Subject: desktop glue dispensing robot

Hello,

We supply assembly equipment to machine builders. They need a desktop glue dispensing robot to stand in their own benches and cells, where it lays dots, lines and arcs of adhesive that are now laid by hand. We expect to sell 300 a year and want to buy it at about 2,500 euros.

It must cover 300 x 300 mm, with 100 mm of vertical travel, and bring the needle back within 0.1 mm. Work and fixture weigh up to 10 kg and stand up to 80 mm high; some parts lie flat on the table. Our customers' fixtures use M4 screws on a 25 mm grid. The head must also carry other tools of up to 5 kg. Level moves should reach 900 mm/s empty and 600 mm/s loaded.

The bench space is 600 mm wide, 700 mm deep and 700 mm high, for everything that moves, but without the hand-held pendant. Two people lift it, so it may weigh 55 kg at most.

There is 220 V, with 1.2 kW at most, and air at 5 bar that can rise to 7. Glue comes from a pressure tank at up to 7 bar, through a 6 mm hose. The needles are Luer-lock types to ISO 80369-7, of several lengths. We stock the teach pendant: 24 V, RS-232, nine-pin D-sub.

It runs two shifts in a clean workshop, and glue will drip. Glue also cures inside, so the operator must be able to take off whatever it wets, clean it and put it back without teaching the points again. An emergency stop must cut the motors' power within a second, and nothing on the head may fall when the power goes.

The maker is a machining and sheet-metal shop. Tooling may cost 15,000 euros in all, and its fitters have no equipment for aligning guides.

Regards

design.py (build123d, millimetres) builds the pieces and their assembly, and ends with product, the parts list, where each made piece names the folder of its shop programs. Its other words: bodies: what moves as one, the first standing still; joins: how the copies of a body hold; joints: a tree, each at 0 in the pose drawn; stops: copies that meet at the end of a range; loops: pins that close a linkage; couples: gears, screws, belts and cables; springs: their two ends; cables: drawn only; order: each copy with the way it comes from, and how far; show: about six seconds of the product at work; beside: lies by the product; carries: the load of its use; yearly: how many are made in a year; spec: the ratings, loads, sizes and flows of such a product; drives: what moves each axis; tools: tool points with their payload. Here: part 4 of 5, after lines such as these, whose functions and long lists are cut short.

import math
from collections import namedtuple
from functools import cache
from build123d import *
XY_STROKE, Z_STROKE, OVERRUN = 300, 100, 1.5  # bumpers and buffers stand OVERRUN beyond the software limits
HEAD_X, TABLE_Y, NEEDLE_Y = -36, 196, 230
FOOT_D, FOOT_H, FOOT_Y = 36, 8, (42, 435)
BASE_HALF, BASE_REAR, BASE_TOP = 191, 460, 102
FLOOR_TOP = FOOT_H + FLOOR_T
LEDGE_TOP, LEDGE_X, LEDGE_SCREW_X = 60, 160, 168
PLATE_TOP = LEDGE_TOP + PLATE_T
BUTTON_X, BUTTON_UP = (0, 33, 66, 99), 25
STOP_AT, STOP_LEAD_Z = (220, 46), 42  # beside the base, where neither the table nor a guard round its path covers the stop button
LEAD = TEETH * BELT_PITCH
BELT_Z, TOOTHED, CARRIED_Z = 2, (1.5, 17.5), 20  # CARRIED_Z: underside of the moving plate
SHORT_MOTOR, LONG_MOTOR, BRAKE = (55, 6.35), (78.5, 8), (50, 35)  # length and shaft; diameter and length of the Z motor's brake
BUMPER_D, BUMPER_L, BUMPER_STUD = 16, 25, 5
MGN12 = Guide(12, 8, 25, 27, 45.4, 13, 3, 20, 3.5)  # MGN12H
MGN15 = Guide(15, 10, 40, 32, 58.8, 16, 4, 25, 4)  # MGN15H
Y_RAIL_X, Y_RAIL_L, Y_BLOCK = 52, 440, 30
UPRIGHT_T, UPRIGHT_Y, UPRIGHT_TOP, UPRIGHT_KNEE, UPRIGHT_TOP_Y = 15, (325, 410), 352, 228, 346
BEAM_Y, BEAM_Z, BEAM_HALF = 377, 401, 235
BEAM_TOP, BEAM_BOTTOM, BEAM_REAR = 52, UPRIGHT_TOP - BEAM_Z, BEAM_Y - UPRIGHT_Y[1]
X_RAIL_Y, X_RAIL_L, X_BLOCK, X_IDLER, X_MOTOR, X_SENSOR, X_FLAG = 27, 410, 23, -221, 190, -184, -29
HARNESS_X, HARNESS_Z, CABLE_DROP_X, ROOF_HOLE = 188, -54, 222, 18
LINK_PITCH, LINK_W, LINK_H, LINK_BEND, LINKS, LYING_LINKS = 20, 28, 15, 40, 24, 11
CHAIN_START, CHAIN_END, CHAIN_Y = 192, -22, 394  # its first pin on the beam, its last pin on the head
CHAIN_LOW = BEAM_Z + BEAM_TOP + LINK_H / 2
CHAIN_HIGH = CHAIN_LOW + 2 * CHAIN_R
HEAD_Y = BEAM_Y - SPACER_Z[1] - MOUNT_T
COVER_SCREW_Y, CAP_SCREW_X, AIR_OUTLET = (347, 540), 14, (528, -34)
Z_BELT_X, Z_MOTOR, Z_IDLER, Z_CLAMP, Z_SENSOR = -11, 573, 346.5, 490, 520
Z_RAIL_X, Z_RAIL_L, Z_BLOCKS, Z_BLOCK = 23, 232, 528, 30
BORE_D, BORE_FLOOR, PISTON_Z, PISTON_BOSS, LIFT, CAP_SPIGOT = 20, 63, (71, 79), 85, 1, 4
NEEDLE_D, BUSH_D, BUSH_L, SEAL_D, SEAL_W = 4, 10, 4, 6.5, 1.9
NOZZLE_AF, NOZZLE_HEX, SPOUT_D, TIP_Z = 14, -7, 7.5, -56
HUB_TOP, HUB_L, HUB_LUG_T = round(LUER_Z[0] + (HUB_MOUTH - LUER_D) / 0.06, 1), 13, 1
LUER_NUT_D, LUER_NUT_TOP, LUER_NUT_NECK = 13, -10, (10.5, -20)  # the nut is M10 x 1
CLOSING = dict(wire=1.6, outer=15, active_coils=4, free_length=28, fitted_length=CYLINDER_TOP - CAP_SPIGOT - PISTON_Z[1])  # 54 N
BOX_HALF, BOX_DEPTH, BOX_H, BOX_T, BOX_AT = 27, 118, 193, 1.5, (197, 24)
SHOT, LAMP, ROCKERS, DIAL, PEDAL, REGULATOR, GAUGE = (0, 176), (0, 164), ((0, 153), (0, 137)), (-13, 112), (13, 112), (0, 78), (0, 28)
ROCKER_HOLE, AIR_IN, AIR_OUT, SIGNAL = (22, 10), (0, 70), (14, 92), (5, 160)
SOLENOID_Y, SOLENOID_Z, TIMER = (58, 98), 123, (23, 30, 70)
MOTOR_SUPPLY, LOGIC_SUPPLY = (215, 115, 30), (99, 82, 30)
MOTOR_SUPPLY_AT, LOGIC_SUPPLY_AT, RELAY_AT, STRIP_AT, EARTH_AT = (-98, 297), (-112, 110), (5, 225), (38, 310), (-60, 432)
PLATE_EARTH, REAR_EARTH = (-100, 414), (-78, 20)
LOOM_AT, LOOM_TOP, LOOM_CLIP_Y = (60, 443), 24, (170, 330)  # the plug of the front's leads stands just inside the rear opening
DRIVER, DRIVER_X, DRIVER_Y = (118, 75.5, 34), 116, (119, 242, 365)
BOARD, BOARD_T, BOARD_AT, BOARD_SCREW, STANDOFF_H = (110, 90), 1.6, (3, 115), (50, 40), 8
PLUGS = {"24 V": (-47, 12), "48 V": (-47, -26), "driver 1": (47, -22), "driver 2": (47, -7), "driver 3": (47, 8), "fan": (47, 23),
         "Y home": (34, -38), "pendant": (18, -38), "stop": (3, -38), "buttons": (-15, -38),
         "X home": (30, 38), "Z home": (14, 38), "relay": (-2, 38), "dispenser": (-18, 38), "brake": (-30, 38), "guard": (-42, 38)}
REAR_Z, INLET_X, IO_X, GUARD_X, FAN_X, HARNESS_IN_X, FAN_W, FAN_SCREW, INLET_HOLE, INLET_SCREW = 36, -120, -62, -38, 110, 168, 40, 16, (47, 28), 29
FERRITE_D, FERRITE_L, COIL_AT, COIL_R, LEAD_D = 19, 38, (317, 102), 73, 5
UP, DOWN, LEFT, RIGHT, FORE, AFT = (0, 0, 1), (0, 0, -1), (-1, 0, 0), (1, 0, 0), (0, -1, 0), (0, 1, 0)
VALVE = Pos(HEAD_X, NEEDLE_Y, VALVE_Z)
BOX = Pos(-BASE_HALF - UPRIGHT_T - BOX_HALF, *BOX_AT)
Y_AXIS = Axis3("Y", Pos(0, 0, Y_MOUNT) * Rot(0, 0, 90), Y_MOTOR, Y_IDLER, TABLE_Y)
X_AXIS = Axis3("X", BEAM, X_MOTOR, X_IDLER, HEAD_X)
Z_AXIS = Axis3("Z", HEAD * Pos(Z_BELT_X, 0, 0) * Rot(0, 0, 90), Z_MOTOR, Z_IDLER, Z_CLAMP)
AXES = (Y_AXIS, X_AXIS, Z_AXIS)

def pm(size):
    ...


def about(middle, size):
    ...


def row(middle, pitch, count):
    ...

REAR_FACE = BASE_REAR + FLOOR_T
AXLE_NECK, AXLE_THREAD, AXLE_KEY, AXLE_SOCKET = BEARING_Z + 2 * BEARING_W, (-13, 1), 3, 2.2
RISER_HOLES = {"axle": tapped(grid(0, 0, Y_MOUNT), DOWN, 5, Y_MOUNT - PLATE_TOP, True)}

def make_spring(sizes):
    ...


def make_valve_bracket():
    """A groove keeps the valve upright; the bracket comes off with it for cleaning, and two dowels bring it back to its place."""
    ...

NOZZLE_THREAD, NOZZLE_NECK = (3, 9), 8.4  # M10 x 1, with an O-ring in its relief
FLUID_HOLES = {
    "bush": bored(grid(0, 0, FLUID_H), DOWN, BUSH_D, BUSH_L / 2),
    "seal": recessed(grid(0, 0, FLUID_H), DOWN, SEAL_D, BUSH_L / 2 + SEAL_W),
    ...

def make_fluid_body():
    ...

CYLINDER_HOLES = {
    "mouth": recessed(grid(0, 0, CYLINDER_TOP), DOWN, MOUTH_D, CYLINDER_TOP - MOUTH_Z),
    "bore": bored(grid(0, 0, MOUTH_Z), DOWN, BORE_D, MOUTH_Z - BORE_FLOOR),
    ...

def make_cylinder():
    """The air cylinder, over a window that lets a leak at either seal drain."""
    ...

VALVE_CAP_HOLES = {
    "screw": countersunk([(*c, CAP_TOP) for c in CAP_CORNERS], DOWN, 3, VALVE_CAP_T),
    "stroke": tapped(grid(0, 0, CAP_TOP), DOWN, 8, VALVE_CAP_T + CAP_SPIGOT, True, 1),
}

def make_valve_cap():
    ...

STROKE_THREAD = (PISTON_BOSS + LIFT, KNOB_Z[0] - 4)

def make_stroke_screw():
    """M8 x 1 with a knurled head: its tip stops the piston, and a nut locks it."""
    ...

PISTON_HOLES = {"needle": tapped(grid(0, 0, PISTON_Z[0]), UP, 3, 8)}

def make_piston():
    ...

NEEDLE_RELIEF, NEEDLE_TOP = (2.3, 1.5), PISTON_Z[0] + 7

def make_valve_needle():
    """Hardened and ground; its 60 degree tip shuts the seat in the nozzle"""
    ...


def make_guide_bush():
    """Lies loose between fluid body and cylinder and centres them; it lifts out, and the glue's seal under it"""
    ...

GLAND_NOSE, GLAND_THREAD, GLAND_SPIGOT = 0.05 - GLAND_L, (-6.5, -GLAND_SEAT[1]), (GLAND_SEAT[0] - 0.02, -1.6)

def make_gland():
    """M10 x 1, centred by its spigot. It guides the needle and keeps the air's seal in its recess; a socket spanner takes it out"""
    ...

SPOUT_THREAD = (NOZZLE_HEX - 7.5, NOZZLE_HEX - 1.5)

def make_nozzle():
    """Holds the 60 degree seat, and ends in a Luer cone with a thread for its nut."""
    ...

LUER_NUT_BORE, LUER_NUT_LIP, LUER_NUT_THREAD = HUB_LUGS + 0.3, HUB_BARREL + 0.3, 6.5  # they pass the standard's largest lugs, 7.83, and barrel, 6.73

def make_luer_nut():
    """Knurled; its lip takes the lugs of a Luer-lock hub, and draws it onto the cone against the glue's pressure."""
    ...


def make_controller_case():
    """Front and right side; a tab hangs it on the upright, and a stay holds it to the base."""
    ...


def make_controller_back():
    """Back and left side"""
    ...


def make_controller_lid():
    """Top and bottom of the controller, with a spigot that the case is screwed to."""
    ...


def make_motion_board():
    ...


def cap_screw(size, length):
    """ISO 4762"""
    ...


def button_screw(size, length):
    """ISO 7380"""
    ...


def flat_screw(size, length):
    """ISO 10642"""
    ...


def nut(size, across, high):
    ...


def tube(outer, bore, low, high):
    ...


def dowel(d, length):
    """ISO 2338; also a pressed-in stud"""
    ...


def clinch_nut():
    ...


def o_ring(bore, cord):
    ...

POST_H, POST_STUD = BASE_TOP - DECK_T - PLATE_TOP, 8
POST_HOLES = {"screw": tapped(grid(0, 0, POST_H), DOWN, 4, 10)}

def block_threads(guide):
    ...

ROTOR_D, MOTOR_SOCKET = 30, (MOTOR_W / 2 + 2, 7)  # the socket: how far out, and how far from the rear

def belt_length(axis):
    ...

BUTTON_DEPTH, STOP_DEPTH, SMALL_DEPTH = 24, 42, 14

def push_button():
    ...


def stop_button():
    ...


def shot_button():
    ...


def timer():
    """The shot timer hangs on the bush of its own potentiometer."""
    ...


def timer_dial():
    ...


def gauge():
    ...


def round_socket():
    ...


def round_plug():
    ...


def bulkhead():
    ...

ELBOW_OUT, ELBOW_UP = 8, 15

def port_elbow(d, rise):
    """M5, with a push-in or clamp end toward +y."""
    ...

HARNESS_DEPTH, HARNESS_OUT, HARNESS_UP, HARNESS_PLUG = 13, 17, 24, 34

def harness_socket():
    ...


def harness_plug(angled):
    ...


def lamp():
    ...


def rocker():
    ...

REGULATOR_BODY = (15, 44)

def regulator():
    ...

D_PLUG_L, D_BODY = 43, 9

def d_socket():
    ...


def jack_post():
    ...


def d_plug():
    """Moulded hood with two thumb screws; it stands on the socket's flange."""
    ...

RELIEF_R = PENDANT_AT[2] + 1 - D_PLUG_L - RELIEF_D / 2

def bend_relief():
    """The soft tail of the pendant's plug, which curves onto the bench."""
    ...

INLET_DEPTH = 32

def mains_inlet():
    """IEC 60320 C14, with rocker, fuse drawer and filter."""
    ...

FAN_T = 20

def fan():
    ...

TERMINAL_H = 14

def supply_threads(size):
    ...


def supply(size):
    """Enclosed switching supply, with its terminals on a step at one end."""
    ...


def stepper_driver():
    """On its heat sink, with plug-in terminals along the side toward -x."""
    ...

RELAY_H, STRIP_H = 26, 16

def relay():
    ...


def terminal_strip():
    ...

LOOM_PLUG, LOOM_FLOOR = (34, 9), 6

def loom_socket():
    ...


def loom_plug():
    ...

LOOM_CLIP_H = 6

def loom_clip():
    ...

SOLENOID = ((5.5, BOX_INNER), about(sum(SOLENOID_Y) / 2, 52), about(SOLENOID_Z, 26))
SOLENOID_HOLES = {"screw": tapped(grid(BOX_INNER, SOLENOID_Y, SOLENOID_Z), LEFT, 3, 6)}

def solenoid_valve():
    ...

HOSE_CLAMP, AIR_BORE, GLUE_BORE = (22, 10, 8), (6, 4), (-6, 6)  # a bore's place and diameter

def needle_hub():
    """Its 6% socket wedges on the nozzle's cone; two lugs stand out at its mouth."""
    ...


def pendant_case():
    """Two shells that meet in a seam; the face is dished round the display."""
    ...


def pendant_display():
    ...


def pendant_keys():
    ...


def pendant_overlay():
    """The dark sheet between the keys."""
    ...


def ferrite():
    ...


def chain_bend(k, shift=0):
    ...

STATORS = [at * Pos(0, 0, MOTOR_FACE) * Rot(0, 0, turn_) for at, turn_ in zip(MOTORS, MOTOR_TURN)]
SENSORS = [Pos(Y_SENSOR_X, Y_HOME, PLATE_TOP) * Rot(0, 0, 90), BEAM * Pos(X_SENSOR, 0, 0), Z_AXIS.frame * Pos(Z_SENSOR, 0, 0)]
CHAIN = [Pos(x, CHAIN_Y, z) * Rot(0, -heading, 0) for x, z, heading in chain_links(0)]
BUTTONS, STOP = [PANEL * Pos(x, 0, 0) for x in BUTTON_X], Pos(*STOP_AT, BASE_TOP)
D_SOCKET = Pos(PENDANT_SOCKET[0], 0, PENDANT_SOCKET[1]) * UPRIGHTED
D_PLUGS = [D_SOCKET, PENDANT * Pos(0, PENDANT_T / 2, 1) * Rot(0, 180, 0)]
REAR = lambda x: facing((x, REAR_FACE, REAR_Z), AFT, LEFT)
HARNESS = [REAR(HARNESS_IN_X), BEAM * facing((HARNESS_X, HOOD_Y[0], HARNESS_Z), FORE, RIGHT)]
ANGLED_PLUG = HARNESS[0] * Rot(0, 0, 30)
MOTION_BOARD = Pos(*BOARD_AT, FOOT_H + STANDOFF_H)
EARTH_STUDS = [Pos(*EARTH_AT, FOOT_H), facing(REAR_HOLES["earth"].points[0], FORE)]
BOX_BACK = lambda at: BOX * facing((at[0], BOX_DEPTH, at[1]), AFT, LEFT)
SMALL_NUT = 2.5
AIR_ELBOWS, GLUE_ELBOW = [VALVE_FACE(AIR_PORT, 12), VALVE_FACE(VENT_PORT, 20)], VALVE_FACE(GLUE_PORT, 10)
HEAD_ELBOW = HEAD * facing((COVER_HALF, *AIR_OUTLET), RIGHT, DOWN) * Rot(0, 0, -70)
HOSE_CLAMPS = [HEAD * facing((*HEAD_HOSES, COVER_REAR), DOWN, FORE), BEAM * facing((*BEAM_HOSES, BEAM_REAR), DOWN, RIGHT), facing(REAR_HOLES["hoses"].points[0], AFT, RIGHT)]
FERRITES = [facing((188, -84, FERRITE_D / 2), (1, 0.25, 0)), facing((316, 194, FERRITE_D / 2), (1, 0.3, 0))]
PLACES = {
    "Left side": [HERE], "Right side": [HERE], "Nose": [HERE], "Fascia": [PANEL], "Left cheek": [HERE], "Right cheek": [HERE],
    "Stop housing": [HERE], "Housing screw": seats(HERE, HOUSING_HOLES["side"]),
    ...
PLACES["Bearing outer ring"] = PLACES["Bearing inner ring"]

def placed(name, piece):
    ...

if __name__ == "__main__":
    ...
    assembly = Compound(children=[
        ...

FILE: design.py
        *placed("Hose clamp screw", button_screw(3, 12)),  # Hose clamp screw
        *placed("Hose clamp nut", clinch_nut()),  # Hose clamp nut
        *placed("Valve bracket", make_valve_bracket()),  # Valve bracket
        *placed("Fluid body", make_fluid_body()),  # Fluid body
        *placed("Valve cylinder", make_cylinder()),  # Valve cylinder
        *placed("Valve cap", make_valve_cap()),  # Valve cap
        *placed("Stroke screw", make_stroke_screw()),  # Stroke screw
        *placed("Piston", make_piston()),  # Piston
        *placed("Valve needle", make_valve_needle()),  # Valve needle
        *placed("Nozzle", make_nozzle()),  # Nozzle
        *placed("Luer nut", make_luer_nut()),  # Luer nut
        *placed("Guide bush", make_guide_bush()),  # Guide bush
        *placed("Gland", make_gland()),  # Gland
        *placed("Closing spring", make_spring(CLOSING)),  # Closing spring
        *placed("Needle seal", o_ring(4, 1.5)),  # Needle seal
        *placed("Piston seal", o_ring(16.5, 2)),  # Piston seal
        *placed("Nozzle seal", o_ring(8, 1.5)),  # Nozzle seal
        *placed("Lock nut", nut(8, 13, 4)),  # Lock nut
        *placed("Tie screw", cap_screw(3, 35)),  # Tie screw
        *placed("Valve cap screw", flat_screw(3, 10)),  # Valve cap screw
        *placed("Body screw", flat_screw(3, 12)),  # Body screw
        *placed("Bracket screw", cap_screw(4, 16)),  # Bracket screw
        *placed("Tag screw", button_screw(4, 5)),  # Tag screw
        *placed("Needle hub", needle_hub()),  # Needle hub
        *placed("Cannula", tube(0.8, 0.5, TIP_Z, HUB_TOP - 8.5)),  # Cannula
        *placed("Air elbow", port_elbow(9.5, 13)),  # Air elbow
        *placed("Glue elbow", port_elbow(10, 17)),  # Glue elbow
        *placed("Button", push_button()),  # Button
        *placed("Button nut", nut(16, 19, 3)),  # Button nut
        *placed("Stop button", stop_button()),  # Stop button
        *placed("Stop nut", nut(22, 26, 5)),  # Stop nut
        *placed("Pendant socket", d_socket()),  # Pendant socket
        *placed("Jack post", jack_post()),  # Jack post
        *placed("Pendant plug", d_plug()),  # Pendant plug
        *placed("Bend relief", bend_relief()),  # Bend relief
        *placed("Ferrite", ferrite()),  # Ferrite
        *placed("Pendant", pendant_case()),  # Pendant
        *placed("Pendant display", pendant_display()),  # Pendant display
        *placed("Pendant keys", pendant_keys()),  # Pendant keys
        *placed("Pendant overlay", pendant_overlay()),  # Pendant overlay
        *placed("Mains inlet", mains_inlet()),  # Mains inlet
        *placed("Inlet screw", button_screw(3, 8)),  # Inlet screw
        *placed("Inlet nut", clinch_nut()),  # Inlet nut
        *placed("Fan", fan()),  # Fan
        *placed("Fan screw", button_screw(3, 25)),  # Fan screw
        *placed("Fan nut", nut(3, 5.5, 2.4)),  # Fan nut
        *placed("Harness socket", harness_socket()),  # Harness socket
        *placed("Harness nut", nut(20, 23, 3)),  # Harness nut
        *placed("Angled plug", harness_plug(True)),  # Angled plug
        *placed("Straight plug", harness_plug(False)),  # Straight plug
        *placed("Signal socket", round_socket()),  # Signal socket
        *placed("Guard socket", round_socket()),  # Guard socket
        *placed("Signal plug", round_plug()),  # Signal plug
        *placed("Motor supply", supply(MOTOR_SUPPLY)),  # Motor supply
        *placed("Logic supply", supply(LOGIC_SUPPLY)),  # Logic supply
        *placed("Supply screw", button_screw(4, 6)),  # Supply screw
        *placed("Logic supply screw", button_screw(3, 6)),  # Logic supply screw
        *placed("Stepper driver", stepper_driver()),  # Stepper driver
        *placed("Relay", relay()),  # Relay
        *placed("Terminal strip", terminal_strip()),  # Terminal strip
        *placed("Loom socket", loom_socket()),  # Loom socket
        *placed("Loom plug", loom_plug()),  # Loom plug
        *placed("Loom clip", loom_clip()),  # Loom clip
        *placed("Floor stud", dowel(3, 10)),  # Floor stud
        *placed("Stud nut", nut(3, 5.5, 2.4)),  # Stud nut
        *placed("Motion board", make_motion_board()),  # Motion board
        *placed("Standoff", tube(4.2, 3, 0, STANDOFF_H)),  # Standoff
        *placed("Board screw", button_screw(3, 6)),  # Board screw
        *placed("Earth stud", dowel(4, 12)),  # Earth stud
        *placed("Earth nut", nut(4, 7, 3.2)),  # Earth nut
        *placed("Bond nut", nut(4, 7, 3.2)),  # Bond nut
        *placed("Bond screw", cap_screw(4, 8)),  # Bond screw
        *placed("Controller case", make_controller_case()),  # Controller case
        *placed("Controller back", make_controller_back()),  # Controller back
        *placed("Controller lid", make_controller_lid()),  # Controller lid
        *placed("Solenoid valve", solenoid_valve()),  # Solenoid valve
        *placed("Timer", timer()),  # Timer
        *placed("Case screw", button_screw(3, 6)),  # Case screw
        *placed("Unit screw", button_screw(3, 6)),  # Unit screw
        *placed("Hanger screw", button_screw(4, 8)),  # Hanger screw
        *placed("Stay screw", button_screw(4, 25)),  # Stay screw
        *placed("Stay", tube(8, 4.3, 0, UPRIGHT_T)),  # Stay
        *placed("Shot button", shot_button()),  # Shot button
        *placed("Lamp", lamp()),  # Lamp
        *placed("Power rocker", rocker()),  # Power rocker
        *placed("Mode rocker", rocker()),  # Mode rocker
        *placed("Timer dial", timer_dial()),  # Timer dial
        *placed("Gauge", gauge()),  # Gauge
        *placed("Regulator", regulator()),  # Regulator
        *placed("Regulator nut", tube(36, 28, 0, 6)),  # Regulator nut
        *placed("Bulkhead", bulkhead()),  # Bulkhead
        *placed("Panel nut", nut(12, 14, SMALL_NUT)),  # Panel nut
    ])


# ================================================================ product
PROFILE, BAR, SOFT_SHEET, PLATE, SHEET = "aluminium 6063-T6", "aluminium 6061-T6", "aluminium 5052-H32", "mild steel S235", "steel DC01"
STAINLESS, BRASS, WIRE, HARD = "stainless steel 303", "brass C360", "spring steel", "bearing steel 100Cr6"
GREY, PAINT, GREEN, BLACK = "#808085 paint", "#a0a0a5 paint", "#3f5a57 paint", "#222225 paint"
SILVER, BRIGHT, STEEL = "#d0d0d6 anodised aluminium", "anodised aluminium", "stainless steel"
BLACK_PLASTIC, BEIGE, AMBER = "#242427 plastic", "#b7aaa5 plastic", "#c98a2b rubber"
SHORT_NAME, LONG_NAME = "stepper motor NEMA 23, 55 long, 0.98 N m, 3 A", "stepper motor NEMA 23, 78.5 long, 1.63 N m, 3 A, with a power-off brake, 2 N m, 24 V 4 W"
CHAIN_NAME, PENDANT_NAME = "cable chain 10 x 20, R 29", "teach pendant 24 V 2 W, RS-232"


def made(material, finish, threads=None):
    return {"material": material, "finish": finish, **({"threads": threads} if threads else {})}


def bought(name, finish=None, material=None, **more):
    return {key: value for key, value in dict(bought=name, finish=finish, material=material, **more).items() if value}


def stud(d, pitch, low, high):
    return [{"male": True, "d": d, "pitch": pitch, "from": [0, 0, high], "to": [0, 0, low]}]


def female(table, *names):
    return [{"male": False, "d": holes.d, "pitch": holes.pitch, "from": list(point), "to": list(Vector(point) + Vector(holes.way) * holes.depth)}
            for name, holes in table.items() if name in names or not names for point in holes.points]


def panel_nut(d, high):
    return bought(f"panel nut M{d}x1", STEEL, BRASS, threads=[dict(stud(d, 1, 0, high)[0], male=False)])


PIECES = {
    # base
    "Left side": made(PROFILE, GREY),
    "Right side": made(PROFILE, GREY),
    "Nose": made(PROFILE, GREY),
    "Fascia": made(SOFT_SHEET, SILVER),
    "Left cheek": made(BAR, GREY),
    "Right cheek": made(BAR, GREY),
    "Stop housing": made(BAR, "#e6b81e paint"),
    "Housing screw": bought("ISO7380 M4x12"),
    "Base plate": made(PLATE, "zinc steel"),
    "Deck": made(SHEET, GREY),
    "Floor": made(SHEET, "zinc steel"),
    "Rear panel": made(SHEET, GREY),
    "Foot": bought("rubber foot 36 x 8 with a steel washer moulded in", "black rubber", "rubber NR"),
    "Foot screw": bought("ISO7380 M4x12"),
    "Floor screw": bought("ISO7380 M4x8"),
    "Base plate screw": bought("ISO4762 M5x16"),
    "Plate dowel": bought("ISO2338 6x16"),
    "Nose screw": bought("ISO10642 M4x12"),
    "Cheek screw": bought("ISO10642 M4x16"),
    "Deck nut": bought("CLINCH M3"),
    "Deck screw": bought("ISO7380 M3x8"),
    "Deck post": bought("hexagon spacer M4 x 30, male and female", STEEL, BRASS, threads=stud(4, 0.7, -POST_STUD, 0) + female(POST_HOLES)),
    "Deck post screw": bought("ISO7380 M4x8"),
    "Rear screw": bought("ISO7380 M4x10"),
    "Rear deck screw": bought("ISO7380 M3x6"),
    # belt drives
    "Y motor": bought(SHORT_NAME, BLACK, grams=560),
    "Y rotor": bought(SHORT_NAME, "steel", grams=140),
    "X motor": bought(SHORT_NAME, BLACK, grams=560),
    "X rotor": bought(SHORT_NAME, "steel", grams=140),
    "Z motor": bought(LONG_NAME, BLACK, grams=1110),
    "Z rotor": bought(LONG_NAME, "steel", grams=270),
    "Motor plate": made(BAR, BRIGHT),
    "Motor plate screw": bought("ISO4762 M4x16"),
    "Pulley": {**made(BAR, BRIGHT), "set": True},
    "Z pulley": {**made(BAR, BRIGHT), "set": True},
    "Idler": {**made(BAR, BRIGHT), "set": True},
    "Flange": made(BAR, BRIGHT),
    "Axle": made(STAINLESS, STEEL, stud(5, 0.8, *AXLE_THREAD)),
    "Axle sleeve": made(STAINLESS, STEEL),
    "Axle washer": bought("ISO7089 M5"),
    "Axle nut": bought("ISO4035 M5"),
    "Bearing inner ring": bought("BEARING 685"),
    "Bearing outer ring": bought("BEARING 685"),
    "Set screw": bought("ISO4026 M3x4"),
    "Motor screw": bought("ISO4762 M4x10"),
    "Y belt": bought(f"toothed belt HTD {belt_length(Y_AXIS)}-3M-15", "black rubber", "rubber CR"),
    "X belt": bought(f"toothed belt HTD {belt_length(X_AXIS)}-3M-15", "black rubber", "rubber CR"),
    "Z belt": bought(f"toothed belt HTD {belt_length(Z_AXIS)}-3M-15", "black rubber", "rubber CR"),
    "Belt clamp": made(BAR, BRIGHT),
    "Clamp dowel": bought("ISO2338 3x8"),
    "Clamp screw": bought("ISO4762 M3x10"),
    "Home switch": bought("slotted optical switch 5-24 V NPN", BLACK_PLASTIC, grams=3),
    "Switch screw": bought("ISO4762 M3x8"),
    "Lead bush": bought("rubber cable grommet 5.5 x 3", "black rubber", "rubber CR"),
    "Y flag": made(SHEET, "zinc steel"),
    "Flag": made(SHEET, "zinc steel"),
    "Flag screw": bought("ISO7380 M3x6"),
    "Stop block": made(BAR, BRIGHT),
    "Stop block screw": bought("ISO4762 M6x25"),
    "Bumper": bought("polyurethane bumper 16 x 25, 90 Shore A, with an M4 stud", AMBER, "TPU", threads=stud(4, 0.7, -BUMPER_STUD, 0)),
    "Stop sleeve": made(STAINLESS, STEEL),
    "Buffer": bought("polyurethane spring tube 20 x 8.5, 90 Shore A, cut to length", AMBER, "TPU"),
    "Buffer screw": bought("ISO7380 M5x25"),
    # Y axis
    "Y rail": bought(f"linear guide MGN15H, {Y_RAIL_L} long", "steel", HARD),
    "Y rail screw": bought("ISO4762 M3x10"),
    "Y block": bought(f"linear guide MGN15H, {Y_RAIL_L} long", "steel", HARD, threads=female(block_threads(MGN15))),
    "Riser": made(BAR, BRIGHT, female(RISER_HOLES, "axle")),
    "Riser screw": bought("ISO4762 M4x12"),
    "Riser washer": bought("ISO7089 M4"),
    "Shoe": made(BAR, BRIGHT),
    "Shoe screw": bought("ISO4762 M3x8"),
    "Shoe dowel": bought("ISO2338 4x10"),
    "Saddle": made(BAR, "black anodised aluminium"),
    "Saddle screw": bought("ISO4762 M4x12"),
    "Saddle washer": bought("ISO7089 M4"),
    "Table": made(BAR, "#a5a2a3 anodised aluminium"),
    "Table screw": bought("ISO4762 M5x12"),
    "Table dowel": bought("ISO2338 4x12"),
    "Y cover": made(PROFILE, "#68686c anodised aluminium"),
    "Y cover screw": bought("ISO10642 M3x10"),
    "End block": made(BAR, SILVER),
    "End block screw": bought("ISO7380 M4x8"),
    # bridge
    "Left upright": made(PLATE, PAINT),
    "Right upright": made(PLATE, PAINT),
    "Upright screw": bought("ISO4762 M6x14"),
    "Upright dowel": bought("ISO2338 6x12"),
    "Beam": made(PROFILE, GREY),
    "Beam screw": bought("ISO4762 M8x20"),
    "Beam dowel": bought("ISO2338 6x12"),
    "Left gusset": made(BAR, PAINT),
    "Right gusset": made(BAR, PAINT),
    "Gusset screw": bought("ISO4762 M5x16"),
    "X rail": bought(f"linear guide MGN12H, {X_RAIL_L} long", "steel", HARD),
    "X rail screw": bought("ISO4762 M3x8"),
    "X block": bought(f"linear guide MGN12H, {X_RAIL_L} long", "steel", HARD, threads=female(block_threads(MGN12))),
    "Carriage": made(BAR, BRIGHT),
    "Carriage screw": bought("ISO4762 M3x8"),
    "Beam cap": made(BAR, GREY),
    "Beam cap screw": bought("ISO4762 M5x12"),
    "Beam cover": made(PROFILE, "#ececf0 anodised aluminium"),
    "Beam cover screw": bought("ISO7380 M3x8"),
    "Motor hood": made(SHEET, GREY),
    "Hood screw": bought("ISO7380 M3x6"),
    "Grommet": bought("rubber cable grommet 18 x 15", "black rubber", "rubber CR"),
    "Chain link": bought(CHAIN_NAME, BLACK_PLASTIC, "PA6"),
    "Chain end": bought(CHAIN_NAME, BLACK_PLASTIC, "PA6"),
    "Chain screw": bought("ISO7380 M3x5"),
    # head
    "Head spacer": made(BAR, BRIGHT),
    "Spacer screw": bought("ISO4762 M5x16"),
    "Spacer dowel": bought("ISO2338 4x12"),
    "Lip screw": bought("ISO4762 M4x12"),
    "Back plate": made(BAR, BRIGHT),
    "Z rail": bought(f"linear guide MGN15H, {Z_RAIL_L} long", "steel", HARD),
    "Z rail screw": bought("ISO4762 M3x10"),
    "Z block": bought(f"linear guide MGN15H, {Z_RAIL_L} long", "steel", HARD, threads=female(block_threads(MGN15))),
    "Slide": made(BAR, BRIGHT),
    "Slide screw": bought("ISO4762 M3x12"),
    "Spring post": bought("spring anchor post M4", STEEL, STAINLESS, threads=stud(4, 0.7, -6, 0)),
    "Balance spring": made(WIRE, STEEL),
    "Tool plate": made(BAR, BRIGHT),
    "Tool plate screw": bought("ISO4762 M5x14"),
    "Tool dowel": bought("ISO2338 3x10"),
    "Z cover": made(SOFT_SHEET, SILVER),
    "Z cap": made(SOFT_SHEET, SILVER),
    "Z cover screw": bought("ISO7380 M3x6"),
    "Chain bracket": made(PLATE, BLACK),
    "Chain bracket screw": bought("ISO7380 M4x10"),
    "Head elbow": bought("push-in bulkhead elbow 4 mm, M12", BLACK_PLASTIC, grams=8, threads=stud(12, 1, -10, 0)),
    "Hose clip": bought("self-adhesive hose clip", BLACK_PLASTIC, "PA6"),
    "Hose clamp": bought("twin hose clamp for 4 and 6 mm", BLACK_PLASTIC, "PA6"),
    "Hose clamp screw": bought("ISO7380 M3x12"),
    "Hose clamp nut": bought("CLINCH M3"),
    # valve
    "Valve bracket": made(BAR, BRIGHT),
    "Fluid body": made(STAINLESS, STEEL, female(FLUID_HOLES, "nozzle")),
    "Valve cylinder": made(BAR, "#2596d8 anodised aluminium", female(CYLINDER_HOLES, "gland")),
    "Valve cap": made(BAR, BRIGHT, female(VALVE_CAP_HOLES, "stroke")),
    "Stroke screw": made(STAINLESS, STEEL, stud(8, 1, *STROKE_THREAD)),
    "Piston": made(BRASS, "brass", female(PISTON_HOLES)),
    "Valve needle": made("stainless steel 420", STEEL, stud(3, 0.5, PISTON_Z[0] + NEEDLE_RELIEF[1], NEEDLE_TOP)),
    "Nozzle": made(STAINLESS, STEEL, stud(10, 1, *NOZZLE_THREAD) + stud(10, 1, *SPOUT_THREAD)),
    "Luer nut": made(STAINLESS, STEEL, [dict(stud(10, 1, LUER_NUT_TOP - LUER_NUT_THREAD, LUER_NUT_TOP)[0], male=False)]),
    "Guide bush": made("phosphor bronze", "bronze"),
    "Gland": made("phosphor bronze", "bronze", stud(10, 1, *GLAND_THREAD)),
    "Closing spring": made(WIRE, STEEL),
    "Needle seal": bought("ORING 4x1.5", material="rubber FKM"),
    "Piston seal": bought("ORING 16.5x2", material="rubber NBR"),
    "Nozzle seal": bought("ORING 8x1.5", material="rubber FKM"),
    "Lock nut": bought("ISO4035 M8x1"),
    "Tie screw": bought("ISO4762 M3x35"),
    "Valve cap screw": bought("ISO10642 M3x10"),
    "Body screw": bought("ISO10642 M3x12"),
    "Bracket screw": bought("ISO4762 M4x16", STEEL),
    "Tag screw": bought("ISO7380 M4x5", STEEL),
    "Needle hub": bought("dispensing needle 21G, Luer lock", "#2f8f62 plastic", "PP"),
    "Cannula": bought("dispensing needle 21G, Luer lock", STEEL, "stainless steel 304"),
    "Air elbow": bought("push-in elbow 4 mm, M5", BLACK_PLASTIC, grams=4, threads=stud(5, 0.8, -3.5, 0)),
    "Glue elbow": bought("clamp elbow 6 mm, M5", "brass", BRASS, threads=stud(5, 0.8, -3.5, 0)),
    # controls and electrics
    "Button": bought("metal push button 16 mm, 1 NO, 24 V 2 A", STEEL, grams=14, threads=stud(16, 1, -12, 0)),
    "Button nut": panel_nut(16, 3),
    "Stop button": bought("emergency stop button 22 mm, twist release, 2 NC, 24 V 5 A", "#d8231c plastic", grams=45, threads=stud(22, 1, -14, 0)),
    "Stop nut": panel_nut(22, 5),
    "Pendant socket": bought("D-sub socket DE-9", STEEL, grams=7),
    "Jack post": bought("D-sub jack post M3", STEEL, BRASS, threads=stud(3, 0.5, -6, 0)),
    "Pendant plug": bought("moulded D-sub plug DE-9", BEIGE, grams=22),
    "Bend relief": bought("moulded D-sub plug DE-9", BEIGE, grams=2),
    "Ferrite": bought("moulded ferrite sleeve on the cable", BEIGE, grams=25),
    "Pendant": bought(PENDANT_NAME, "#2c2c31 plastic", grams=380),
    "Pendant display": bought(PENDANT_NAME, "#6b7a68 plastic", grams=14),
    "Pendant keys": bought(PENDANT_NAME, "#cfd0d6 plastic", grams=10),
    "Pendant overlay": bought(PENDANT_NAME, "#2c2c31 plastic", grams=3),
    "Mains inlet": bought("IEC C14 mains inlet 250 V 10 A with switch, fuse and filter", BLACK_PLASTIC, grams=70),
    "Inlet screw": bought("ISO7380 M3x8"),
    "Inlet nut": bought("CLINCH M3"),
    "Fan": bought("fan 40 x 20, 24 V 2 W", BLACK_PLASTIC, grams=26),
    "Fan screw": bought("ISO7380 M3x25"),
    "Fan nut": bought("ISO4032 M3"),
    "Harness socket": bought("keyed round socket GX20, 14 pins, 5 A", STEEL, grams=20, threads=stud(20, 1, -10, 0)),
    "Harness nut": panel_nut(20, 3),
    "Angled plug": bought("keyed angled plug GX20, 14 pins, 5 A", BLACK_PLASTIC, grams=35),
    "Straight plug": bought("keyed plug GX20, 14 pins, 5 A", BLACK_PLASTIC, grams=30),
    "Signal socket": bought("keyed round socket GX12, 4 pins, 3 A", BLACK_PLASTIC, grams=6, threads=stud(12, 1, -10, 0)),
    "Guard socket": bought("keyed round socket GX12, 5 pins, 3 A", BLACK_PLASTIC, grams=6, threads=stud(12, 1, -10, 0)),
    "Signal plug": bought("keyed plug GX12, 4 pins, 3 A", BLACK_PLASTIC, grams=9),
    "Motor supply": bought("enclosed power supply 230 V to 48 V, 350 W", "aluminium", grams=760, threads=female(supply_threads(MOTOR_SUPPLY))),
    "Logic supply": bought("enclosed power supply 230 V to 24 V, 50 W", "aluminium", grams=230, threads=female(supply_threads(LOGIC_SUPPLY))),
    "Supply screw": bought("ISO7380 M4x6"),
    "Logic supply screw": bought("ISO7380 M3x6"),
    "Stepper driver": bought("stepper motor driver module 48 V, 4.2 A", BLACK, grams=280),
    "Relay": bought("flange relay with force-guided contacts, 3 NO and 1 NC, 250 V AC 8 A, coil 24 V 0.5 W", BLACK_PLASTIC, grams=40),
    "Terminal strip": bought("barrier terminal strip 15 A", BLACK_PLASTIC, grams=45),
    "Loom socket": bought("keyed socket with flange, 16 pins, 5 A", BLACK_PLASTIC, grams=10),
    "Loom plug": bought("keyed plug, 16 pins, 5 A", BLACK_PLASTIC, grams=8),
    "Loom clip": bought("self-adhesive flat cable clip", BLACK_PLASTIC, "PA6"),
    "Floor stud": bought("STUD M3x10"),
    "Stud nut": bought("ISO4032 M3"),
    "Motion board": made("FR4", "green"),
    "Standoff": bought("STANDOFF M3x8"),
    "Board screw": bought("ISO7380 M3x6"),
    "Earth stud": bought("STUD M4x12"),
    "Earth nut": bought("ISO4032 M4"),
    "Bond nut": bought("ISO4032 M4"),
    "Bond screw": bought("ISO4762 M4x8"),
    # dispensing controller
    "Controller case": made(SHEET, GREEN),
    "Controller back": made(SHEET, GREEN),
    "Controller lid": made(BAR, "#3a393e anodised aluminium"),
    "Solenoid valve": bought("3/2 solenoid valve, normally shut, with silencer, 24 V 3 W, 8 bar", "aluminium", grams=70, threads=female(SOLENOID_HOLES)),
    "Timer": bought("shot timer module 24 V 1 W", BLACK_PLASTIC, grams=45, threads=stud(12, 1, 0, 3)),
    "Case screw": bought("ISO7380 M3x6", "blackened steel"),
    "Unit screw": bought("ISO7380 M3x6", STEEL),
    "Hanger screw": bought("ISO7380 M4x8"),
    "Stay screw": bought("ISO7380 M4x25"),
    "Stay": bought("spacer sleeve 8 x 4.3 x 15", STEEL, STAINLESS),
    "Shot button": bought("push button 12 mm, 24 V 1 A", "#e0a11c plastic", grams=7, threads=stud(12, 1, -10, 0)),
    "Lamp": bought("snap-in panel lamp 3 mm, 24 V", "white plastic", grams=0.2),
    "Power rocker": bought("snap-in rocker switch 6 A, red", "#a81a20 plastic", grams=5),
    "Mode rocker": bought("snap-in rocker switch 6 A, green", "#1f9a78 plastic", grams=5),
    "Timer dial": bought("push-on knob for a 6 mm shaft", "chrome", "ABS"),
    "Gauge": bought("pressure gauge 38 mm, 10 bar", BLACK_PLASTIC, grams=40, threads=stud(12, 1, -10, 0)),
    "Regulator": bought("panel air regulator 0.5 to 7 bar", BLACK_PLASTIC, grams=110, threads=stud(28, 1, 0, 8)),
    "Regulator nut": bought("ring nut M28x1", BLACK_PLASTIC, "PA6", threads=[dict(stud(28, 1, 0, 6)[0], male=False)]),
    "Bulkhead": bought("push-in bulkhead union 4 mm, M12", STEEL, grams=12, threads=stud(12, 1, -10, 0)),
    "Panel nut": panel_nut(12, SMALL_NUT),
}
for name, piece in PIECES.items():
    if "bought" not in piece:
        piece["folder"] = name.lower().replace(" ", "_")


def copies(*names):
    """All copies of these pieces; a name with its number stands for itself."""
    return [copy for name in names for copy in ([f"{name}-{k + 1}" for k in range(len(PLACES[name]))] if name in PLACES else [name])]


def share(k, parts, *names):
    """The k-th of so many equal shares of these pieces' copies."""
    return [copy for name in names for each in [len(PLACES[name]) // parts] for copy in copies(name)[k * each:(k + 1) * each]]


def spot(at, x=0, y=0, z=0):
    return [round(v, 3) for v in (at * Pos(x, y, z)).position]


def heading(at, way=UP):
    return [round(v, 4) for v in (at * Pos(*way)).position - at.position]


Y, X, Z = range(3)
PULLEYS, ROTORS = ("Pulley-1", "Pulley-2", "Z pulley-1"), ("Y rotor-1", "X rotor-1", "Z rotor-1")
CHAIN_COPIES = ["Chain end-1", *copies("Chain link"), "Chain end-2"]
FREE_LINKS = range(LYING_LINKS, LINKS)


def link_body(k):
    return "frame" if k < LYING_LINKS else f"link {k}" if k < LINKS else "head"


BODIES = {
    "frame": ["Base plate-1"],
    "table": copies("Y block", "Shoe", "Shoe screw", "Shoe dowel", "Saddle", "Saddle washer", "Saddle screw", "Table", "Table screw", "Table dowel", "Y flag")
    + share(Y, 3, "Belt clamp", "Clamp dowel", "Clamp screw", "Flag screw"),
    "head": copies("X block", "Carriage", "Carriage screw", "Flag-1", "Head spacer", "Spacer screw", "Spacer dowel", "Lip screw", "Back plate", "Z rail", "Z rail screw", "Z motor", "Z belt",
                   "Stop sleeve", "Buffer", "Buffer screw", "Spring post-1", "Balance spring", "Z cover", "Z cap", "Z cover screw", "Chain bracket", "Chain bracket screw", "Chain end-2",
                   "Head elbow", "Panel nut-9", "Hose clamp-1", "Hose clamp screw-1", "Hose clamp nut-1")
    + share(X, 3, "Belt clamp", "Clamp dowel", "Clamp screw", "Flag screw") + share(1, 2, "Axle washer", "Axle nut", "Chain screw")
    + share(Z, 3, "Motor screw", "Axle", "Axle sleeve", "Bearing inner ring", "Home switch", "Switch screw", "Lead bush"),
    "slide": copies("Z block", "Slide", "Slide screw", "Flag-2", "Spring post-2", "Tool plate", "Tool plate screw", "Tool dowel", "Valve bracket", "Fluid body", "Valve cylinder", "Valve cap",
                    "Stroke screw", "Lock nut", "Nozzle", "Nozzle seal", "Needle hub", "Cannula", "Luer nut", "Guide bush", "Gland", "Needle seal", "Closing spring", "Tie screw", "Valve cap screw",
                    "Body screw", "Bracket screw", "Tag screw", "Air elbow", "Glue elbow")
    + share(Z, 3, "Belt clamp", "Clamp dowel", "Clamp screw", "Flag screw"),
    "needle": copies("Valve needle", "Piston", "Piston seal"),
    **{f"{axis.name} rotor": [ROTORS[k], PULLEYS[k], *share(k, 6, "Flange"), *share(k, 3, "Set screw")] for k, axis in enumerate(AXES)},
    **{f"{axis.name} idler": share(k, 3, "Idler", "Bearing outer ring") + share(3 + k, 6, "Flange") for k, axis in enumerate(AXES)},
    **{link_body(k): [CHAIN_COPIES[k]] for k in FREE_LINKS},
}

# The screws of head, table, drives and valve, the set screws and the piston on its needle go in with medium thread lock, which is no piece
JOINS = [
    *[[wheel, flange, "stake"] for k, wheel in enumerate(copies(*PULLEYS, "Idler")) for flange in share(k, 6, "Flange")],
    *[[ring, idler, "press"] for k, idler in enumerate(copies("Idler")) for ring in share(k, 3, "Bearing outer ring")],
    *[[pin, holder, "press"] for k, holder in enumerate(copies("Left upright", "Right upright")) for pin in share(k, 2, "Upright dowel", "Beam dowel")],
    *[[pin, holder, "press"] for pin, holder in zip(copies("Shoe dowel", "Clamp dowel"), copies("Shoe", "Belt clamp"))],
    *[[ring, sleeve, "press"] for ring, sleeve in zip(copies("Buffer"), copies("Stop sleeve"))],
    *[[pin, f"{holder}-1", "press"] for name, holder in (("Table dowel", "Saddle"), ("Plate dowel", "Base plate"), ("Spacer dowel", "Head spacer"), ("Tool dowel", "Tool plate")) for pin in copies(name)],
    *[[insert, "Deck-1", "press"] for insert in copies("Deck nut")],
    *[[insert, "Floor-1", "press"] for insert in copies("Standoff", "Floor stud", "Earth stud-1")],
    *[[insert, "Rear panel-1", "press"] for insert in copies("Inlet nut", "Earth stud-2", "Hose clamp nut-2")],
    ["Hose clamp nut-1", "Z cap-1", "press"],
    *[[bush, wall, "press"] for bush, wall in zip(copies("Lead bush"), copies("Base plate", "Beam", "Back plate", "Right side"))],
    ["Grommet-1", "Beam-1", "snap"],
    ["Needle hub-1", "Nozzle-1", "press"],
    ["Timer dial-1", "Timer-1", "press"],
    # the plugs are pushed in, and locked by their own coupling nuts, latches or thumb screws
    *[[plug, socket, "press"] for plug, socket in zip(copies("Angled plug", "Straight plug", "Signal plug", "Pendant plug", "Loom plug"),
                                                      copies("Harness socket", "Signal socket-1", "Signal socket-2", "Pendant socket", "Pendant", "Loom socket"))],
    *[[switch, "Controller case-1", "snap"] for switch in copies("Power rocker", "Mode rocker", "Lamp")],
    ["Fascia-1", "Nose-1", "glue"], *[[clip, "Controller case-1", "glue"] for clip in copies("Hose clip")], *[[clip, "Base plate-1", "glue"] for clip in copies("Loom clip")],
]

RANGES = {"Y": [end - TABLE_Y for end in about(NEEDLE_Y, XY_STROKE)], "X": [end - HEAD_X for end in about(0, XY_STROKE)], "Z": [-Z_STROKE, 0]}
CARRIERS = (("frame", "table"), ("frame", "head"), ("head", "slide"))
JOINTS = [
    *[{"name": axis.name, "type": "slide", "on": on, "moves": moves, "at": spot(axis.frame, axis.clamp), "axis": heading(axis.frame, RIGHT), "range": RANGES[axis.name]}
      for axis, (on, moves) in zip(AXES, CARRIERS)],
    {"name": "valve", "type": "slide", "on": "slide", "moves": "needle", "at": spot(VALVE), "axis": UP, "range": [0, LIFT]},
    *[{"name": f"{axis.name} {wheel}", "type": "hinge", "on": on, "moves": f"{axis.name} {wheel}", "at": spot(axis.frame, x, 0, BELT_Z), "axis": heading(axis.frame)}
      for axis, (on, _) in zip(AXES, CARRIERS) for wheel, x in (("rotor", axis.motor), ("idler", axis.idler))],
    *[{"name": link_body(k), "type": "hinge", "on": link_body(k - 1), "moves": link_body(k), "at": spot(CHAIN[k]), "axis": AFT, "limp": True,
       "range": [round(end - chain_bend(k), 2) for end in (0, LINK_BEND + 0.1)]} for k in FREE_LINKS],
]
COUPLES = [couple for k, axis in enumerate(AXES) for couple in (
    {"follows": f"{axis.name} rotor", "drive": axis.name, "ratio": -360 / LEAD, "between": [PULLEYS[k], f"Belt clamp-{k + 1}"], "belt": f"{axis.name} belt-1"},
    {"follows": f"{axis.name} idler", "drive": f"{axis.name} rotor", "between": [f"Idler-{k + 1}", PULLEYS[k]], "belt": f"{axis.name} belt-1"})]


def belt_pull(newton_metres):
    return round(newton_metres * 2000 * math.pi / LEAD)


# The speeds are those of the empty axes. With the rated loads the board limits X and Y to 700 mm/s and 1.7 m/s2: 30 N with friction, of the 50 N that the motors give there.
AIR_BAR, RUNNING = 5, 0.65  # RUNNING: the share of its holding torque that a stepper gives at working speed; at 700 mm/s it is 0.5, at 1000 mm/s 0.4
DRIVES = [
    *[{"joint": name, "by": [f"{name} motor-1", f"{name} rotor-1"], "rated": belt_pull(RUNNING * holding), "peak": belt_pull(holding), "speed": speed, "brake": name == "Z"}
      for name, holding, speed in (("Y", 0.98, 1000), ("X", 0.98, 1000), ("Z", 1.63, 300))],
    {"joint": "valve", "by": ["Valve cylinder-1", "Piston-1"], "rated": (thrust := round(AIR_BAR / 10 * math.pi / 4 * (BORE_D ** 2 - NEEDLE_D ** 2))), "peak": thrust, "speed": 100},
]


# ---------------------------------------------------------------- cables and hoses
def bent(d, corners, body="frame"):
    """Points and directions of a cable that runs straight between corners, and round them with four diameters' radius."""
    corners = [Vector(*corner) for corner in corners]
    legs = [b - a for a, b in zip(corners, corners[1:])]
    through = [(corners[0], legs[0])]
    for k, (arriving, leaving) in enumerate(zip(legs, legs[1:])):
        room = min(arriving.length * (0.95 if k == 0 else 0.48), leaving.length * (0.95 if k == len(legs) - 2 else 0.48))
        reach = min(room, 4 * d * math.tan(math.radians(arriving.get_angle(leaving) / 2)) + 0.5)
        through += [(corners[k + 1] - arriving.normalized() * reach, arriving), (corners[k + 1] + leaving.normalized() * reach, leaving)]
    return [hung(body, *point) for point in through + [(corners[-1], legs[-1])]]


def hung(body, point, way):
    return [body, [round(v, 2) for v in point], [round(v, 3) for v in Vector(*way).normalized()]]


def draped(first, *between, last):
    """A hose between two ends (body, point, direction) that runs smoothly through points (body, point)."""
    points = [Vector(*item[1]) for item in (first, *between, last)]
    ways = [(b - a).normalized() + (c - b).normalized() for a, b, c in zip(points, points[1:], points[2:])]
    return [hung(*first), *[hung(*item, way) for item, way in zip(between, ways)], hung(*last)]


def cable(d, finish, *runs):
    return {"d": d, "finish": finish, "through": [point for run in runs for point in run]}


def wire(d, finish, *corners):
    return cable(d, finish, bent(d, corners))


def pair(apart, *corners):
    """Two leads side by side."""
    return [wire(1.3, colour, *[Vector(*corner) + Vector(apart) * side for corner in corners]) for colour, side in ((RED, 0.8), (DARK, -0.8))]


def over(start, end, z, *via):
    """Up from one terminal, along at height z, and down onto the other."""
    return [start, *[(*point[:2], z) for point in (start, *via, end)], end]


def in_loom(lane, *corners):
    """From the front, through the clips under the base plate, and down into the loom's plug."""
    x, z = LOOM_AT[0] + lane, LEDGE_TOP - LOOM_CLIP_H / 2
    return [*corners, (x, LOOM_CLIP_Y[0] - 30, z), (x, LOOM_AT[1], z), (x, LOOM_AT[1], FLOOR_TOP + LOOM_TOP)]


def in_clamp(k, bore, way):
    """A hose's straight run through a hose clamp."""
    middle = Vector(*spot(HOSE_CLAMPS[k], bore[0], 0, HOSE_CLAMP[2] / 2))
    return [("frame" if k else "head", middle + Vector(way) * run, way) for run in pm(HOSE_CLAMP[1] / 2 + 1)]


def in_chain(side):
    return [hung(link_body(k), spot(CHAIN[k], LINK_PITCH / 2, side), heading(CHAIN[k], RIGHT)) for k in range(LINKS)]


def out_of_beam(x, y, side):
    """Through the grommet in the beam's roof, and along the chain."""
    return [hung("frame", (CABLE_DROP_X + x, CHAIN_Y + y, BEAM_Z + BEAM_TOP - 2), (-0.4, 0, 1)), hung("frame", (CHAIN_START + 12, CHAIN_Y + side, CHAIN_LOW + 3), (-1, 0, -0.05)), *in_chain(side)]


def supply_terminal(at, size, x):
    return (at[0] + x, at[1] + size[0] / 2 - 7, FLOOR_TOP + TERMINAL_H)


def driver_terminal(k, y):
    return (DRIVER_X - DRIVER[1] / 2 + 5, DRIVER_Y[k] + y, FLOOR_TOP + TERMINAL_H + 6)

def board_plug(name, x=0, y=0):
    return spot(MOTION_BOARD, PLUGS[name][0] + x, PLUGS[name][1] + y, BOARD_T)


def relay_terminal(x, y):
    return (RELAY_AT[0] + x, RELAY_AT[1] + y, FLOOR_TOP + RELAY_H)


def strip_terminal(x, k):
    return (STRIP_AT[0] + x, row(STRIP_AT[1], 13, 4)[k], FLOOR_TOP + STRIP_H)


def motor_socket(k):
    return spot(STATORS[k], -MOTOR_SOCKET[0], 0, MOTOR_SOCKET[1] - (LONG_MOTOR if k == Z else SHORT_MOTOR)[0])


def harness_pin(k, x, y, back=0):
    return spot(HARNESS[k], x, y, -HARNESS_DEPTH - back)


def in_head(x, y, z):
    return (HEAD_X + x, y, z)


def in_box(*corners):
    return [spot(BOX, *corner) for corner in corners]


BROWN, BLUE, EARTH_GREEN, RED, DARK, SHEATH, CLEAR = [f"{colour} plastic" for colour in ("brown", "blue", "green", "red", "black", "grey")] + ["#dcdce2 plastic"]
V48 = {name: supply_terminal(MOTOR_SUPPLY_AT, MOTOR_SUPPLY, x) for name, x in (("L", -46), ("N", -34), ("PE", -22), ("-", 24), ("+", 44))}
V24 = {name: supply_terminal(LOGIC_SUPPLY_AT, LOGIC_SUPPLY, x) for name, x in (("L", -32), ("N", -22), ("PE", -12), ("-", 16), ("+", 28))}
INLET_Y, STUD_TOP, RACEWAY = REAR_FACE - INLET_DEPTH, (*EARTH_AT, FOOT_H + 12), (44, 48, 52)
POLES = {"L": (BROWN, INLET_X - 16, 11), "N": (BLUE, INLET_X - 8, 2)}  # colour, place on the inlet, place on the relay
MAINS = [
    *[lead for core, (colour, x, y) in POLES.items() for lead in (
        wire(2, colour, (x, INLET_Y, RACEWAY[0]), (x, INLET_Y - 14, RACEWAY[0]), (*relay_terminal(8, y)[:2], RACEWAY[1]), relay_terminal(8, y)),
        wire(2, colour, *over(relay_terminal(11, y), V24[core], RACEWAY[2])),
        wire(2, colour, *over(relay_terminal(-8, y), V48[core], RACEWAY[1])))],
    wire(2, EARTH_GREEN, (INLET_X + 12, INLET_Y, REAR_Z), (INLET_X + 12, INLET_Y - 18, REAR_Z), (*EARTH_AT, REAR_Z), STUD_TOP),
    *[wire(2, EARTH_GREEN, *over(STUD_TOP, supply["PE"], z, (-85, 420))) for supply, z in zip((V48, V24), RACEWAY)],
    wire(2, EARTH_GREEN, STUD_TOP, (*EARTH_AT, 32), (*PLATE_EARTH, 32), spot(PLACES["Bond screw"][0], z=4)),
    wire(2, EARTH_GREEN, STUD_TOP, (*EARTH_AT, 36), (-64, 411, 36), (REAR_EARTH[0], 414, REAR_EARTH[1]), spot(EARTH_STUDS[1], z=12)),
]
STRIP_LINK_Z = FLOOR_TOP + STRIP_H + 10  # the links arch over the barriers
POWER = [
    wire(2.5, RED, *over(V48["+"], strip_terminal(-6, 0), RACEWAY[1], (-34, 330))),
    wire(2.5, DARK, *over(V48["-"], strip_terminal(-6, 3), RACEWAY[2], (-44, 350))),
    *[wire(2, colour, *over(strip_terminal(6, pole), strip_terminal(-6, pole + 1), STRIP_LINK_Z)) for colour, pole in ((RED, 0), (DARK, 2))],
    *[wire(1.3, colour, *over(strip_terminal(-6, pole), board_plug("48 V", 0, y), RACEWAY[2], (-28, 280 + y))) for colour, pole, y in ((RED, 1, 1), (DARK, 2, -1))],
    *[wire(2, colour, *over(strip_terminal(6, pole + (k > 0)), driver_terminal(k, y), RACEWAY[pole // 2], (62 + 4 * pole, DRIVER_Y[k] + y + 24 * (1 if k < 2 else -1))))
      for k in range(3) for colour, pole, y in ((RED, 0, 2), (DARK, 2, 9))],
    *[wire(1.6, colour, *over(V24[pole], board_plug("24 V", 0, y), RACEWAY[0])) for colour, pole, y in ((RED, "+", 2), (DARK, "-", -2))],
]
SIGNALS = [
    *[wire(3, SHEATH, *over(board_plug(f"driver {k + 1}"), driver_terminal(k, -28), RACEWAY[2 if k else 0], *[(66, 180)] * (k == 2))) for k in range(3)],
    wire(4, SHEATH, *over(board_plug("relay"), relay_terminal(0, -10), RACEWAY[2])),
    *pair((0.7, -0.7, 0), *over(board_plug("fan"), (76, 410, 0), RACEWAY[2], (76, 170))[:-1], *[(FAN_X - 18, y, REAR_Z + 10) for y in (428, BASE_REAR - FAN_T)]),
    wire(3, SHEATH, *over(board_plug("dispenser"), (-34, 420, 0), RACEWAY[0], (-24, 200), (-34, 370))[:-2], (-34, 408, RACEWAY[0]), (IO_X, REAR_FACE - 34, REAR_Z), spot(REAR(IO_X), 0, 0, -SMALL_DEPTH)),
    wire(3, SHEATH, *over(board_plug("guard"), (GUARD_X, 360, 0), 43)[:-1], (GUARD_X, 405, RACEWAY[2]), (GUARD_X, REAR_FACE - 30, REAR_Z), spot(REAR(GUARD_X), 0, 0, -SMALL_DEPTH)),
    *[wire(3, SHEATH, *over(board_plug(name), (x, 360, 0), 40, (x, 120 - 8 * k))[:-1], (x, 400, FLOOR_TOP + 8), (x, LOOM_AT[1] - LOOM_PLUG[1] / 2 - 1.5, FLOOR_TOP + 8))
      for k, (name, x) in enumerate(zip(("buttons", "stop", "pendant", "Y home"), row(LOOM_AT[0] + 8, 3.5, 4)))],
]
LOOM = [
    wire(3, SHEATH, *in_loom(13, spot(SENSORS[Y]), spot(SENSORS[Y], z=RACEWAY[1] - PLATE_TOP), (LOOM_AT[0] + 13, 105, 54))),
    wire(3, SHEATH, *in_loom(8.5, spot(STOP, 0, 0, -STOP_DEPTH), (*STOP_AT, STOP_LEAD_Z), (150, STOP_AT[1], STOP_LEAD_Z), (LOOM_AT[0] + 8.5, 60, 56))),
    wire(3, SHEATH, *in_loom(4, spot(D_SOCKET, 0, 0, -D_BODY), spot(D_SOCKET, 0, 0, -36), (LOOM_AT[0] + 4, 42, 54))),
    *[lead for at, x, lane in zip(BUTTONS, BUTTON_X, row(-7.5, 4, 4)) for lead in
      pair((0.9, 0, 0.4), *in_loom(lane, spot(at, 0, 0, -BUTTON_DEPTH), spot(at, 0, 0, -BUTTON_DEPTH - 10), (x, 10, 48), (LOOM_AT[0] + lane, 55, 56)))],
]
Y_SOCKET, X_SOCKET, Z_SOCKET = map(motor_socket, (Y, X, Z))
TO_HARNESS = [
    wire(5, DARK, *over(driver_terminal(1, 30), (56, 330, 0), RACEWAY[1])[:-1], (56, *Y_SOCKET[1:]), Y_SOCKET),
    wire(5, DARK, *over(driver_terminal(0, 30), (140, 160, 0), 54)[:-1], (HARNESS_IN_X + 3, 195, 42), (HARNESS_IN_X + 3, 390, REAR_Z - 3), harness_pin(0, -3, -3)),
    wire(5, DARK, *over(driver_terminal(2, 30), (140, 395, 0), 54)[:-1], (HARNESS_IN_X - 3, 408, 44), (HARNESS_IN_X - 3, 434, REAR_Z - 3), harness_pin(0, 3, -3)),
    *[wire(3, SHEATH, *over(board_plug(name), (146, y, 0), RACEWAY[2])[:-1], (x, y + 20, 41), (x, 410, REAR_Z + 4), harness_pin(0, HARNESS_IN_X - x, 4))
      for name, x, y in zip(("brake", "Z home", "X home"), row(HARNESS_IN_X, 3.5, 3), (212, 204, 196))],
    cable(12, "#3a3a3e rubber", draped(("frame", spot(ANGLED_PLUG, 0, HARNESS_UP, HARNESS_OUT), heading(ANGLED_PLUG, AFT)), ("frame", (194, 470, 112)), ("frame", (HARNESS_X - 4, 434, 230)),
                                       last=("frame", spot(HARNESS[1], 0, 0, HARNESS_PLUG), UP))),
]
ON_BRIDGE = [
    cable(5, DARK, [hung("frame", harness_pin(1, 1, -2), UP), hung("frame", X_SOCKET, UP)]),
    wire(3, SHEATH, harness_pin(1, -5, 0), harness_pin(1, -5, 0, 12), (153, 426, 372), (153, 399, 378), (X_SENSOR, 399, BEAM_Z), spot(SENSORS[X])),
    cable(6, DARK, bent(6, [harness_pin(1, 4, 2), harness_pin(1, 4, 2, 16), (227, 428, 364), (227, 400, 400), (227, 399, 436)]), out_of_beam(3, 2, -3.5),
          [hung("head", Z_SOCKET, UP)]),
    cable(3, SHEATH, bent(3, [harness_pin(1, 0, 5), harness_pin(1, 0, 5, 10), (221.5, 420, 362), (221.5, 402, 400), (221.5, 396, 434)]), out_of_beam(-2, -2, 4),
          bent(3, [in_head(CHAIN_END + 10, CHAIN_Y - 4, CHAIN_HIGH), in_head(22, CHAIN_Y - 4, CHAIN_HIGH), in_head(22, 360, CHAIN_HIGH), in_head(Z_BELT_X, 340, Z_SENSOR), spot(SENSORS[Z])], "head")),
]
ELBOW_END = lambda at, rise: (spot(at, 0, rise, ELBOW_OUT + 0.5), heading(at, AFT))


def to_base(bore, *bow):
    """From the head's clamp in a slack loop to the beam's, and on to the base's in a bow that stays clear of table and work."""
    head, beam, base = [in_clamp(k, bore, way) for k, way in enumerate((LEFT, DOWN, DOWN))]
    loop = [(body, Vector(at) + (0, 0, -bore[0])) for body, at in (("head", in_head(-72, 445, 534)), ("head", in_head(-88, 505, 512)), ("frame", (-104, 520, 470)))]
    return draped(head[1], *loop, ("frame", (beam[0][1].X - 4, 450, 452)), last=beam[0]) + draped(beam[1], *[("frame", at) for at in bow], last=base[0])


# Clamps on head, beam and base take the hoses' pull. Their loops are their slack: behind the beam for the X stroke, before the head for the Z stroke.
# The glue hose goes on to its tank, and the shop's air comes to the controller's free union; tank and air line aren't part of the robot.
HOSES = [
    cable(4, CLEAR, bent(4, [spot(HEAD_ELBOW, 0, 0, -10), in_head(16, HEAD_Y - AIR_OUTLET[1], AIR_OUTLET[0]), in_head(16, 380, 526), in_head(16, 418, 524), in_head(-6, 416, 530)], "head")[:-1],
          [hung(*in_clamp(0, AIR_BORE, LEFT)[0])], to_base(AIR_BORE, (-104, 468, 338), (-151, 530, 265), (-188, 510, 140)),
          draped(in_clamp(2, AIR_BORE, DOWN)[1], *[("frame", at) for at in ((-194, 478, 32), (-224, 450, 30), (-222, 405, 100))], last=("frame", spot(BOX_BACK(AIR_OUT), 0, 0, 12), FORE))),
    cable(4, CLEAR, draped(("slide", *ELBOW_END(AIR_ELBOWS[0], 13)), *[("slide", in_head(*at)) for at in ((4, 196, 404), (26, 181, 432), (72, 201, 508))],
                           *[("head", in_head(*at)) for at in ((84, 368, 544), (63, 377, 541))], last=("head", spot(HEAD_ELBOW, 0, ELBOW_UP, ELBOW_OUT), heading(HEAD_ELBOW, FORE)))),
    cable(6, CLEAR, draped(("slide", *ELBOW_END(GLUE_ELBOW, 17)), *[("slide", in_head(*at)) for at in ((54, 182, 461), (76, 203, 494))],
                           *[("head", in_head(*at)) for at in ((76, 354, 534), (56, 408, 531), (14, 416, 541))], last=in_clamp(0, GLUE_BORE, LEFT)[0]),
          to_base(GLUE_BORE, (-118, 468, 338), (-166, 530, 266), (-199, 510, 140)),
          draped(in_clamp(2, GLUE_BORE, DOWN)[1], ("frame", (-200, 492, 22)), last=("frame", (-250, 510, 3), LEFT))),
]
BOX_REAR, TIMER_TOP = BOX_DEPTH - SMALL_DEPTH, DIAL[1] + TIMER[1] / 2
IN_CONTROLLER = [
    wire(4, CLEAR, *in_box((*AIR_IN[:1], BOX_REAR, AIR_IN[1]), (AIR_IN[0], REGULATOR_BODY[1], AIR_IN[1]))),
    wire(4, CLEAR, *in_box((0, 32, REGULATOR[1] - REGULATOR_BODY[0]), (0, 32, GAUGE[1]), (0, SMALL_DEPTH, GAUGE[1]))),
    wire(4, CLEAR, *in_box((12, REGULATOR_BODY[1], REGULATOR[1] + 6), (12, 64, REGULATOR[1] + 6), (12, 64, SOLENOID[2][0]))),
    wire(4, CLEAR, *in_box((AIR_OUT[0], 84, SOLENOID[2][0]), (AIR_OUT[0], 84, AIR_OUT[1]), (AIR_OUT[0], BOX_REAR, AIR_OUT[1]))),
    wire(3, SHEATH, *in_box((SIGNAL[0], BOX_REAR, SIGNAL[1]), (SIGNAL[0], 88, SIGNAL[1]), (DIAL[0], 88, DIAL[1]), (DIAL[0], TIMER[2], DIAL[1]))),
    *pair(AFT, *in_box((DIAL[0], 64, TIMER_TOP), (DIAL[0], 64, 150), (14, 70, 150), (14, 70, SOLENOID[2][1]))),
    *pair(UP, *in_box((PEDAL[0], SMALL_DEPTH, PEDAL[1]), (PEDAL[0], 30, PEDAL[1]), (DIAL[0] + TIMER[0] / 2, 30, PEDAL[1]))),
    *[lead for k, ((x, z), depth) in enumerate(zip((ROCKERS[1], ROCKERS[0], LAMP, SHOT), (SMALL_DEPTH, SMALL_DEPTH, 8, SMALL_DEPTH))) for lead in
      pair(RIGHT, *in_box((x, depth, z), (x, 22 + 2 * k, z), (DIAL[0], 32 + 6 * k, z), (DIAL[0], 32 + 6 * k, TIMER_TOP)))],
    cable(5, DARK, [hung("frame", spot(BOX_BACK(SIGNAL), 0, 0, 28), AFT), hung("frame", (-238, 440, 90), (0, 0.7, -1)), hung("frame", (-150, 540, 10), (1, 0.3, 0)),
                    hung("frame", spot(REAR(IO_X), 0, 0, 28), FORE)]),
]
COIL = [hung("frame", (COIL_AT[0] + r * math.cos(a), COIL_AT[1] + r * math.sin(a), z), (math.sin(a), -math.cos(a), 0))
        for k in range(17) for a, r, z in [(math.radians(180 - 45 * k), COIL_R + 4 - 0.7 * k, LEAD_D / 2 + 0.4 * k)]]
PENDANT_LEAD = cable(LEAD_D, BEIGE, [
    hung("frame", spot(D_PLUGS[0], 0, 0, D_PLUG_L), FORE), hung("frame", (148, -82, 8), (1, -0.6, 0)),
    *[hung("frame", spot(FERRITES[0], 0, 0, z), heading(FERRITES[0])) for z in pm(FERRITE_L / 2)], hung("frame", (234, -20, LEAD_D / 2), (0.1, 1, 0)), *COIL,
    *[hung("frame", spot(FERRITES[1], 0, 0, z), heading(FERRITES[1])) for z in pm(FERRITE_L / 2)], hung("frame", spot(D_PLUGS[1], RELIEF_R, 0, D_PLUG_L + RELIEF_R), RIGHT)])


# ---------------------------------------------------------------- order of assembly
FAR = 700


def put(way, *names, travel=FAR):
    return {"put": copies(*names), "from": way, "travel": travel}


def start(*names):
    return {"put": copies(*names)}


def fit(*names, behind=False, travel=FAR):
    """Screws, pins and fittings come in along their own axes: a step for each way."""
    steps = {}
    for copy in copies(*names):
        name, number = copy.rsplit("-", 1)
        steps.setdefault(tuple(heading(PLACES[name][int(number) - 1], DOWN if behind else UP)), []).append(copy)
    return [put(way, *together, travel=travel) for way, together in steps.items()]


def threaded_in(name, *path):
    return {"put": copies(name), "path": path}


def group(name, way, *steps):
    return [{"group": name, "steps": list(steps)}, put(way, "@" + name)]


def laid(how, *names):
    return [{"put": [copy], "in_place": how} for copy in copies(*names)]


def flanged(k, wheel, *then):
    return [start(wheel), *fit(*share(k, 6, "Flange")), *then]
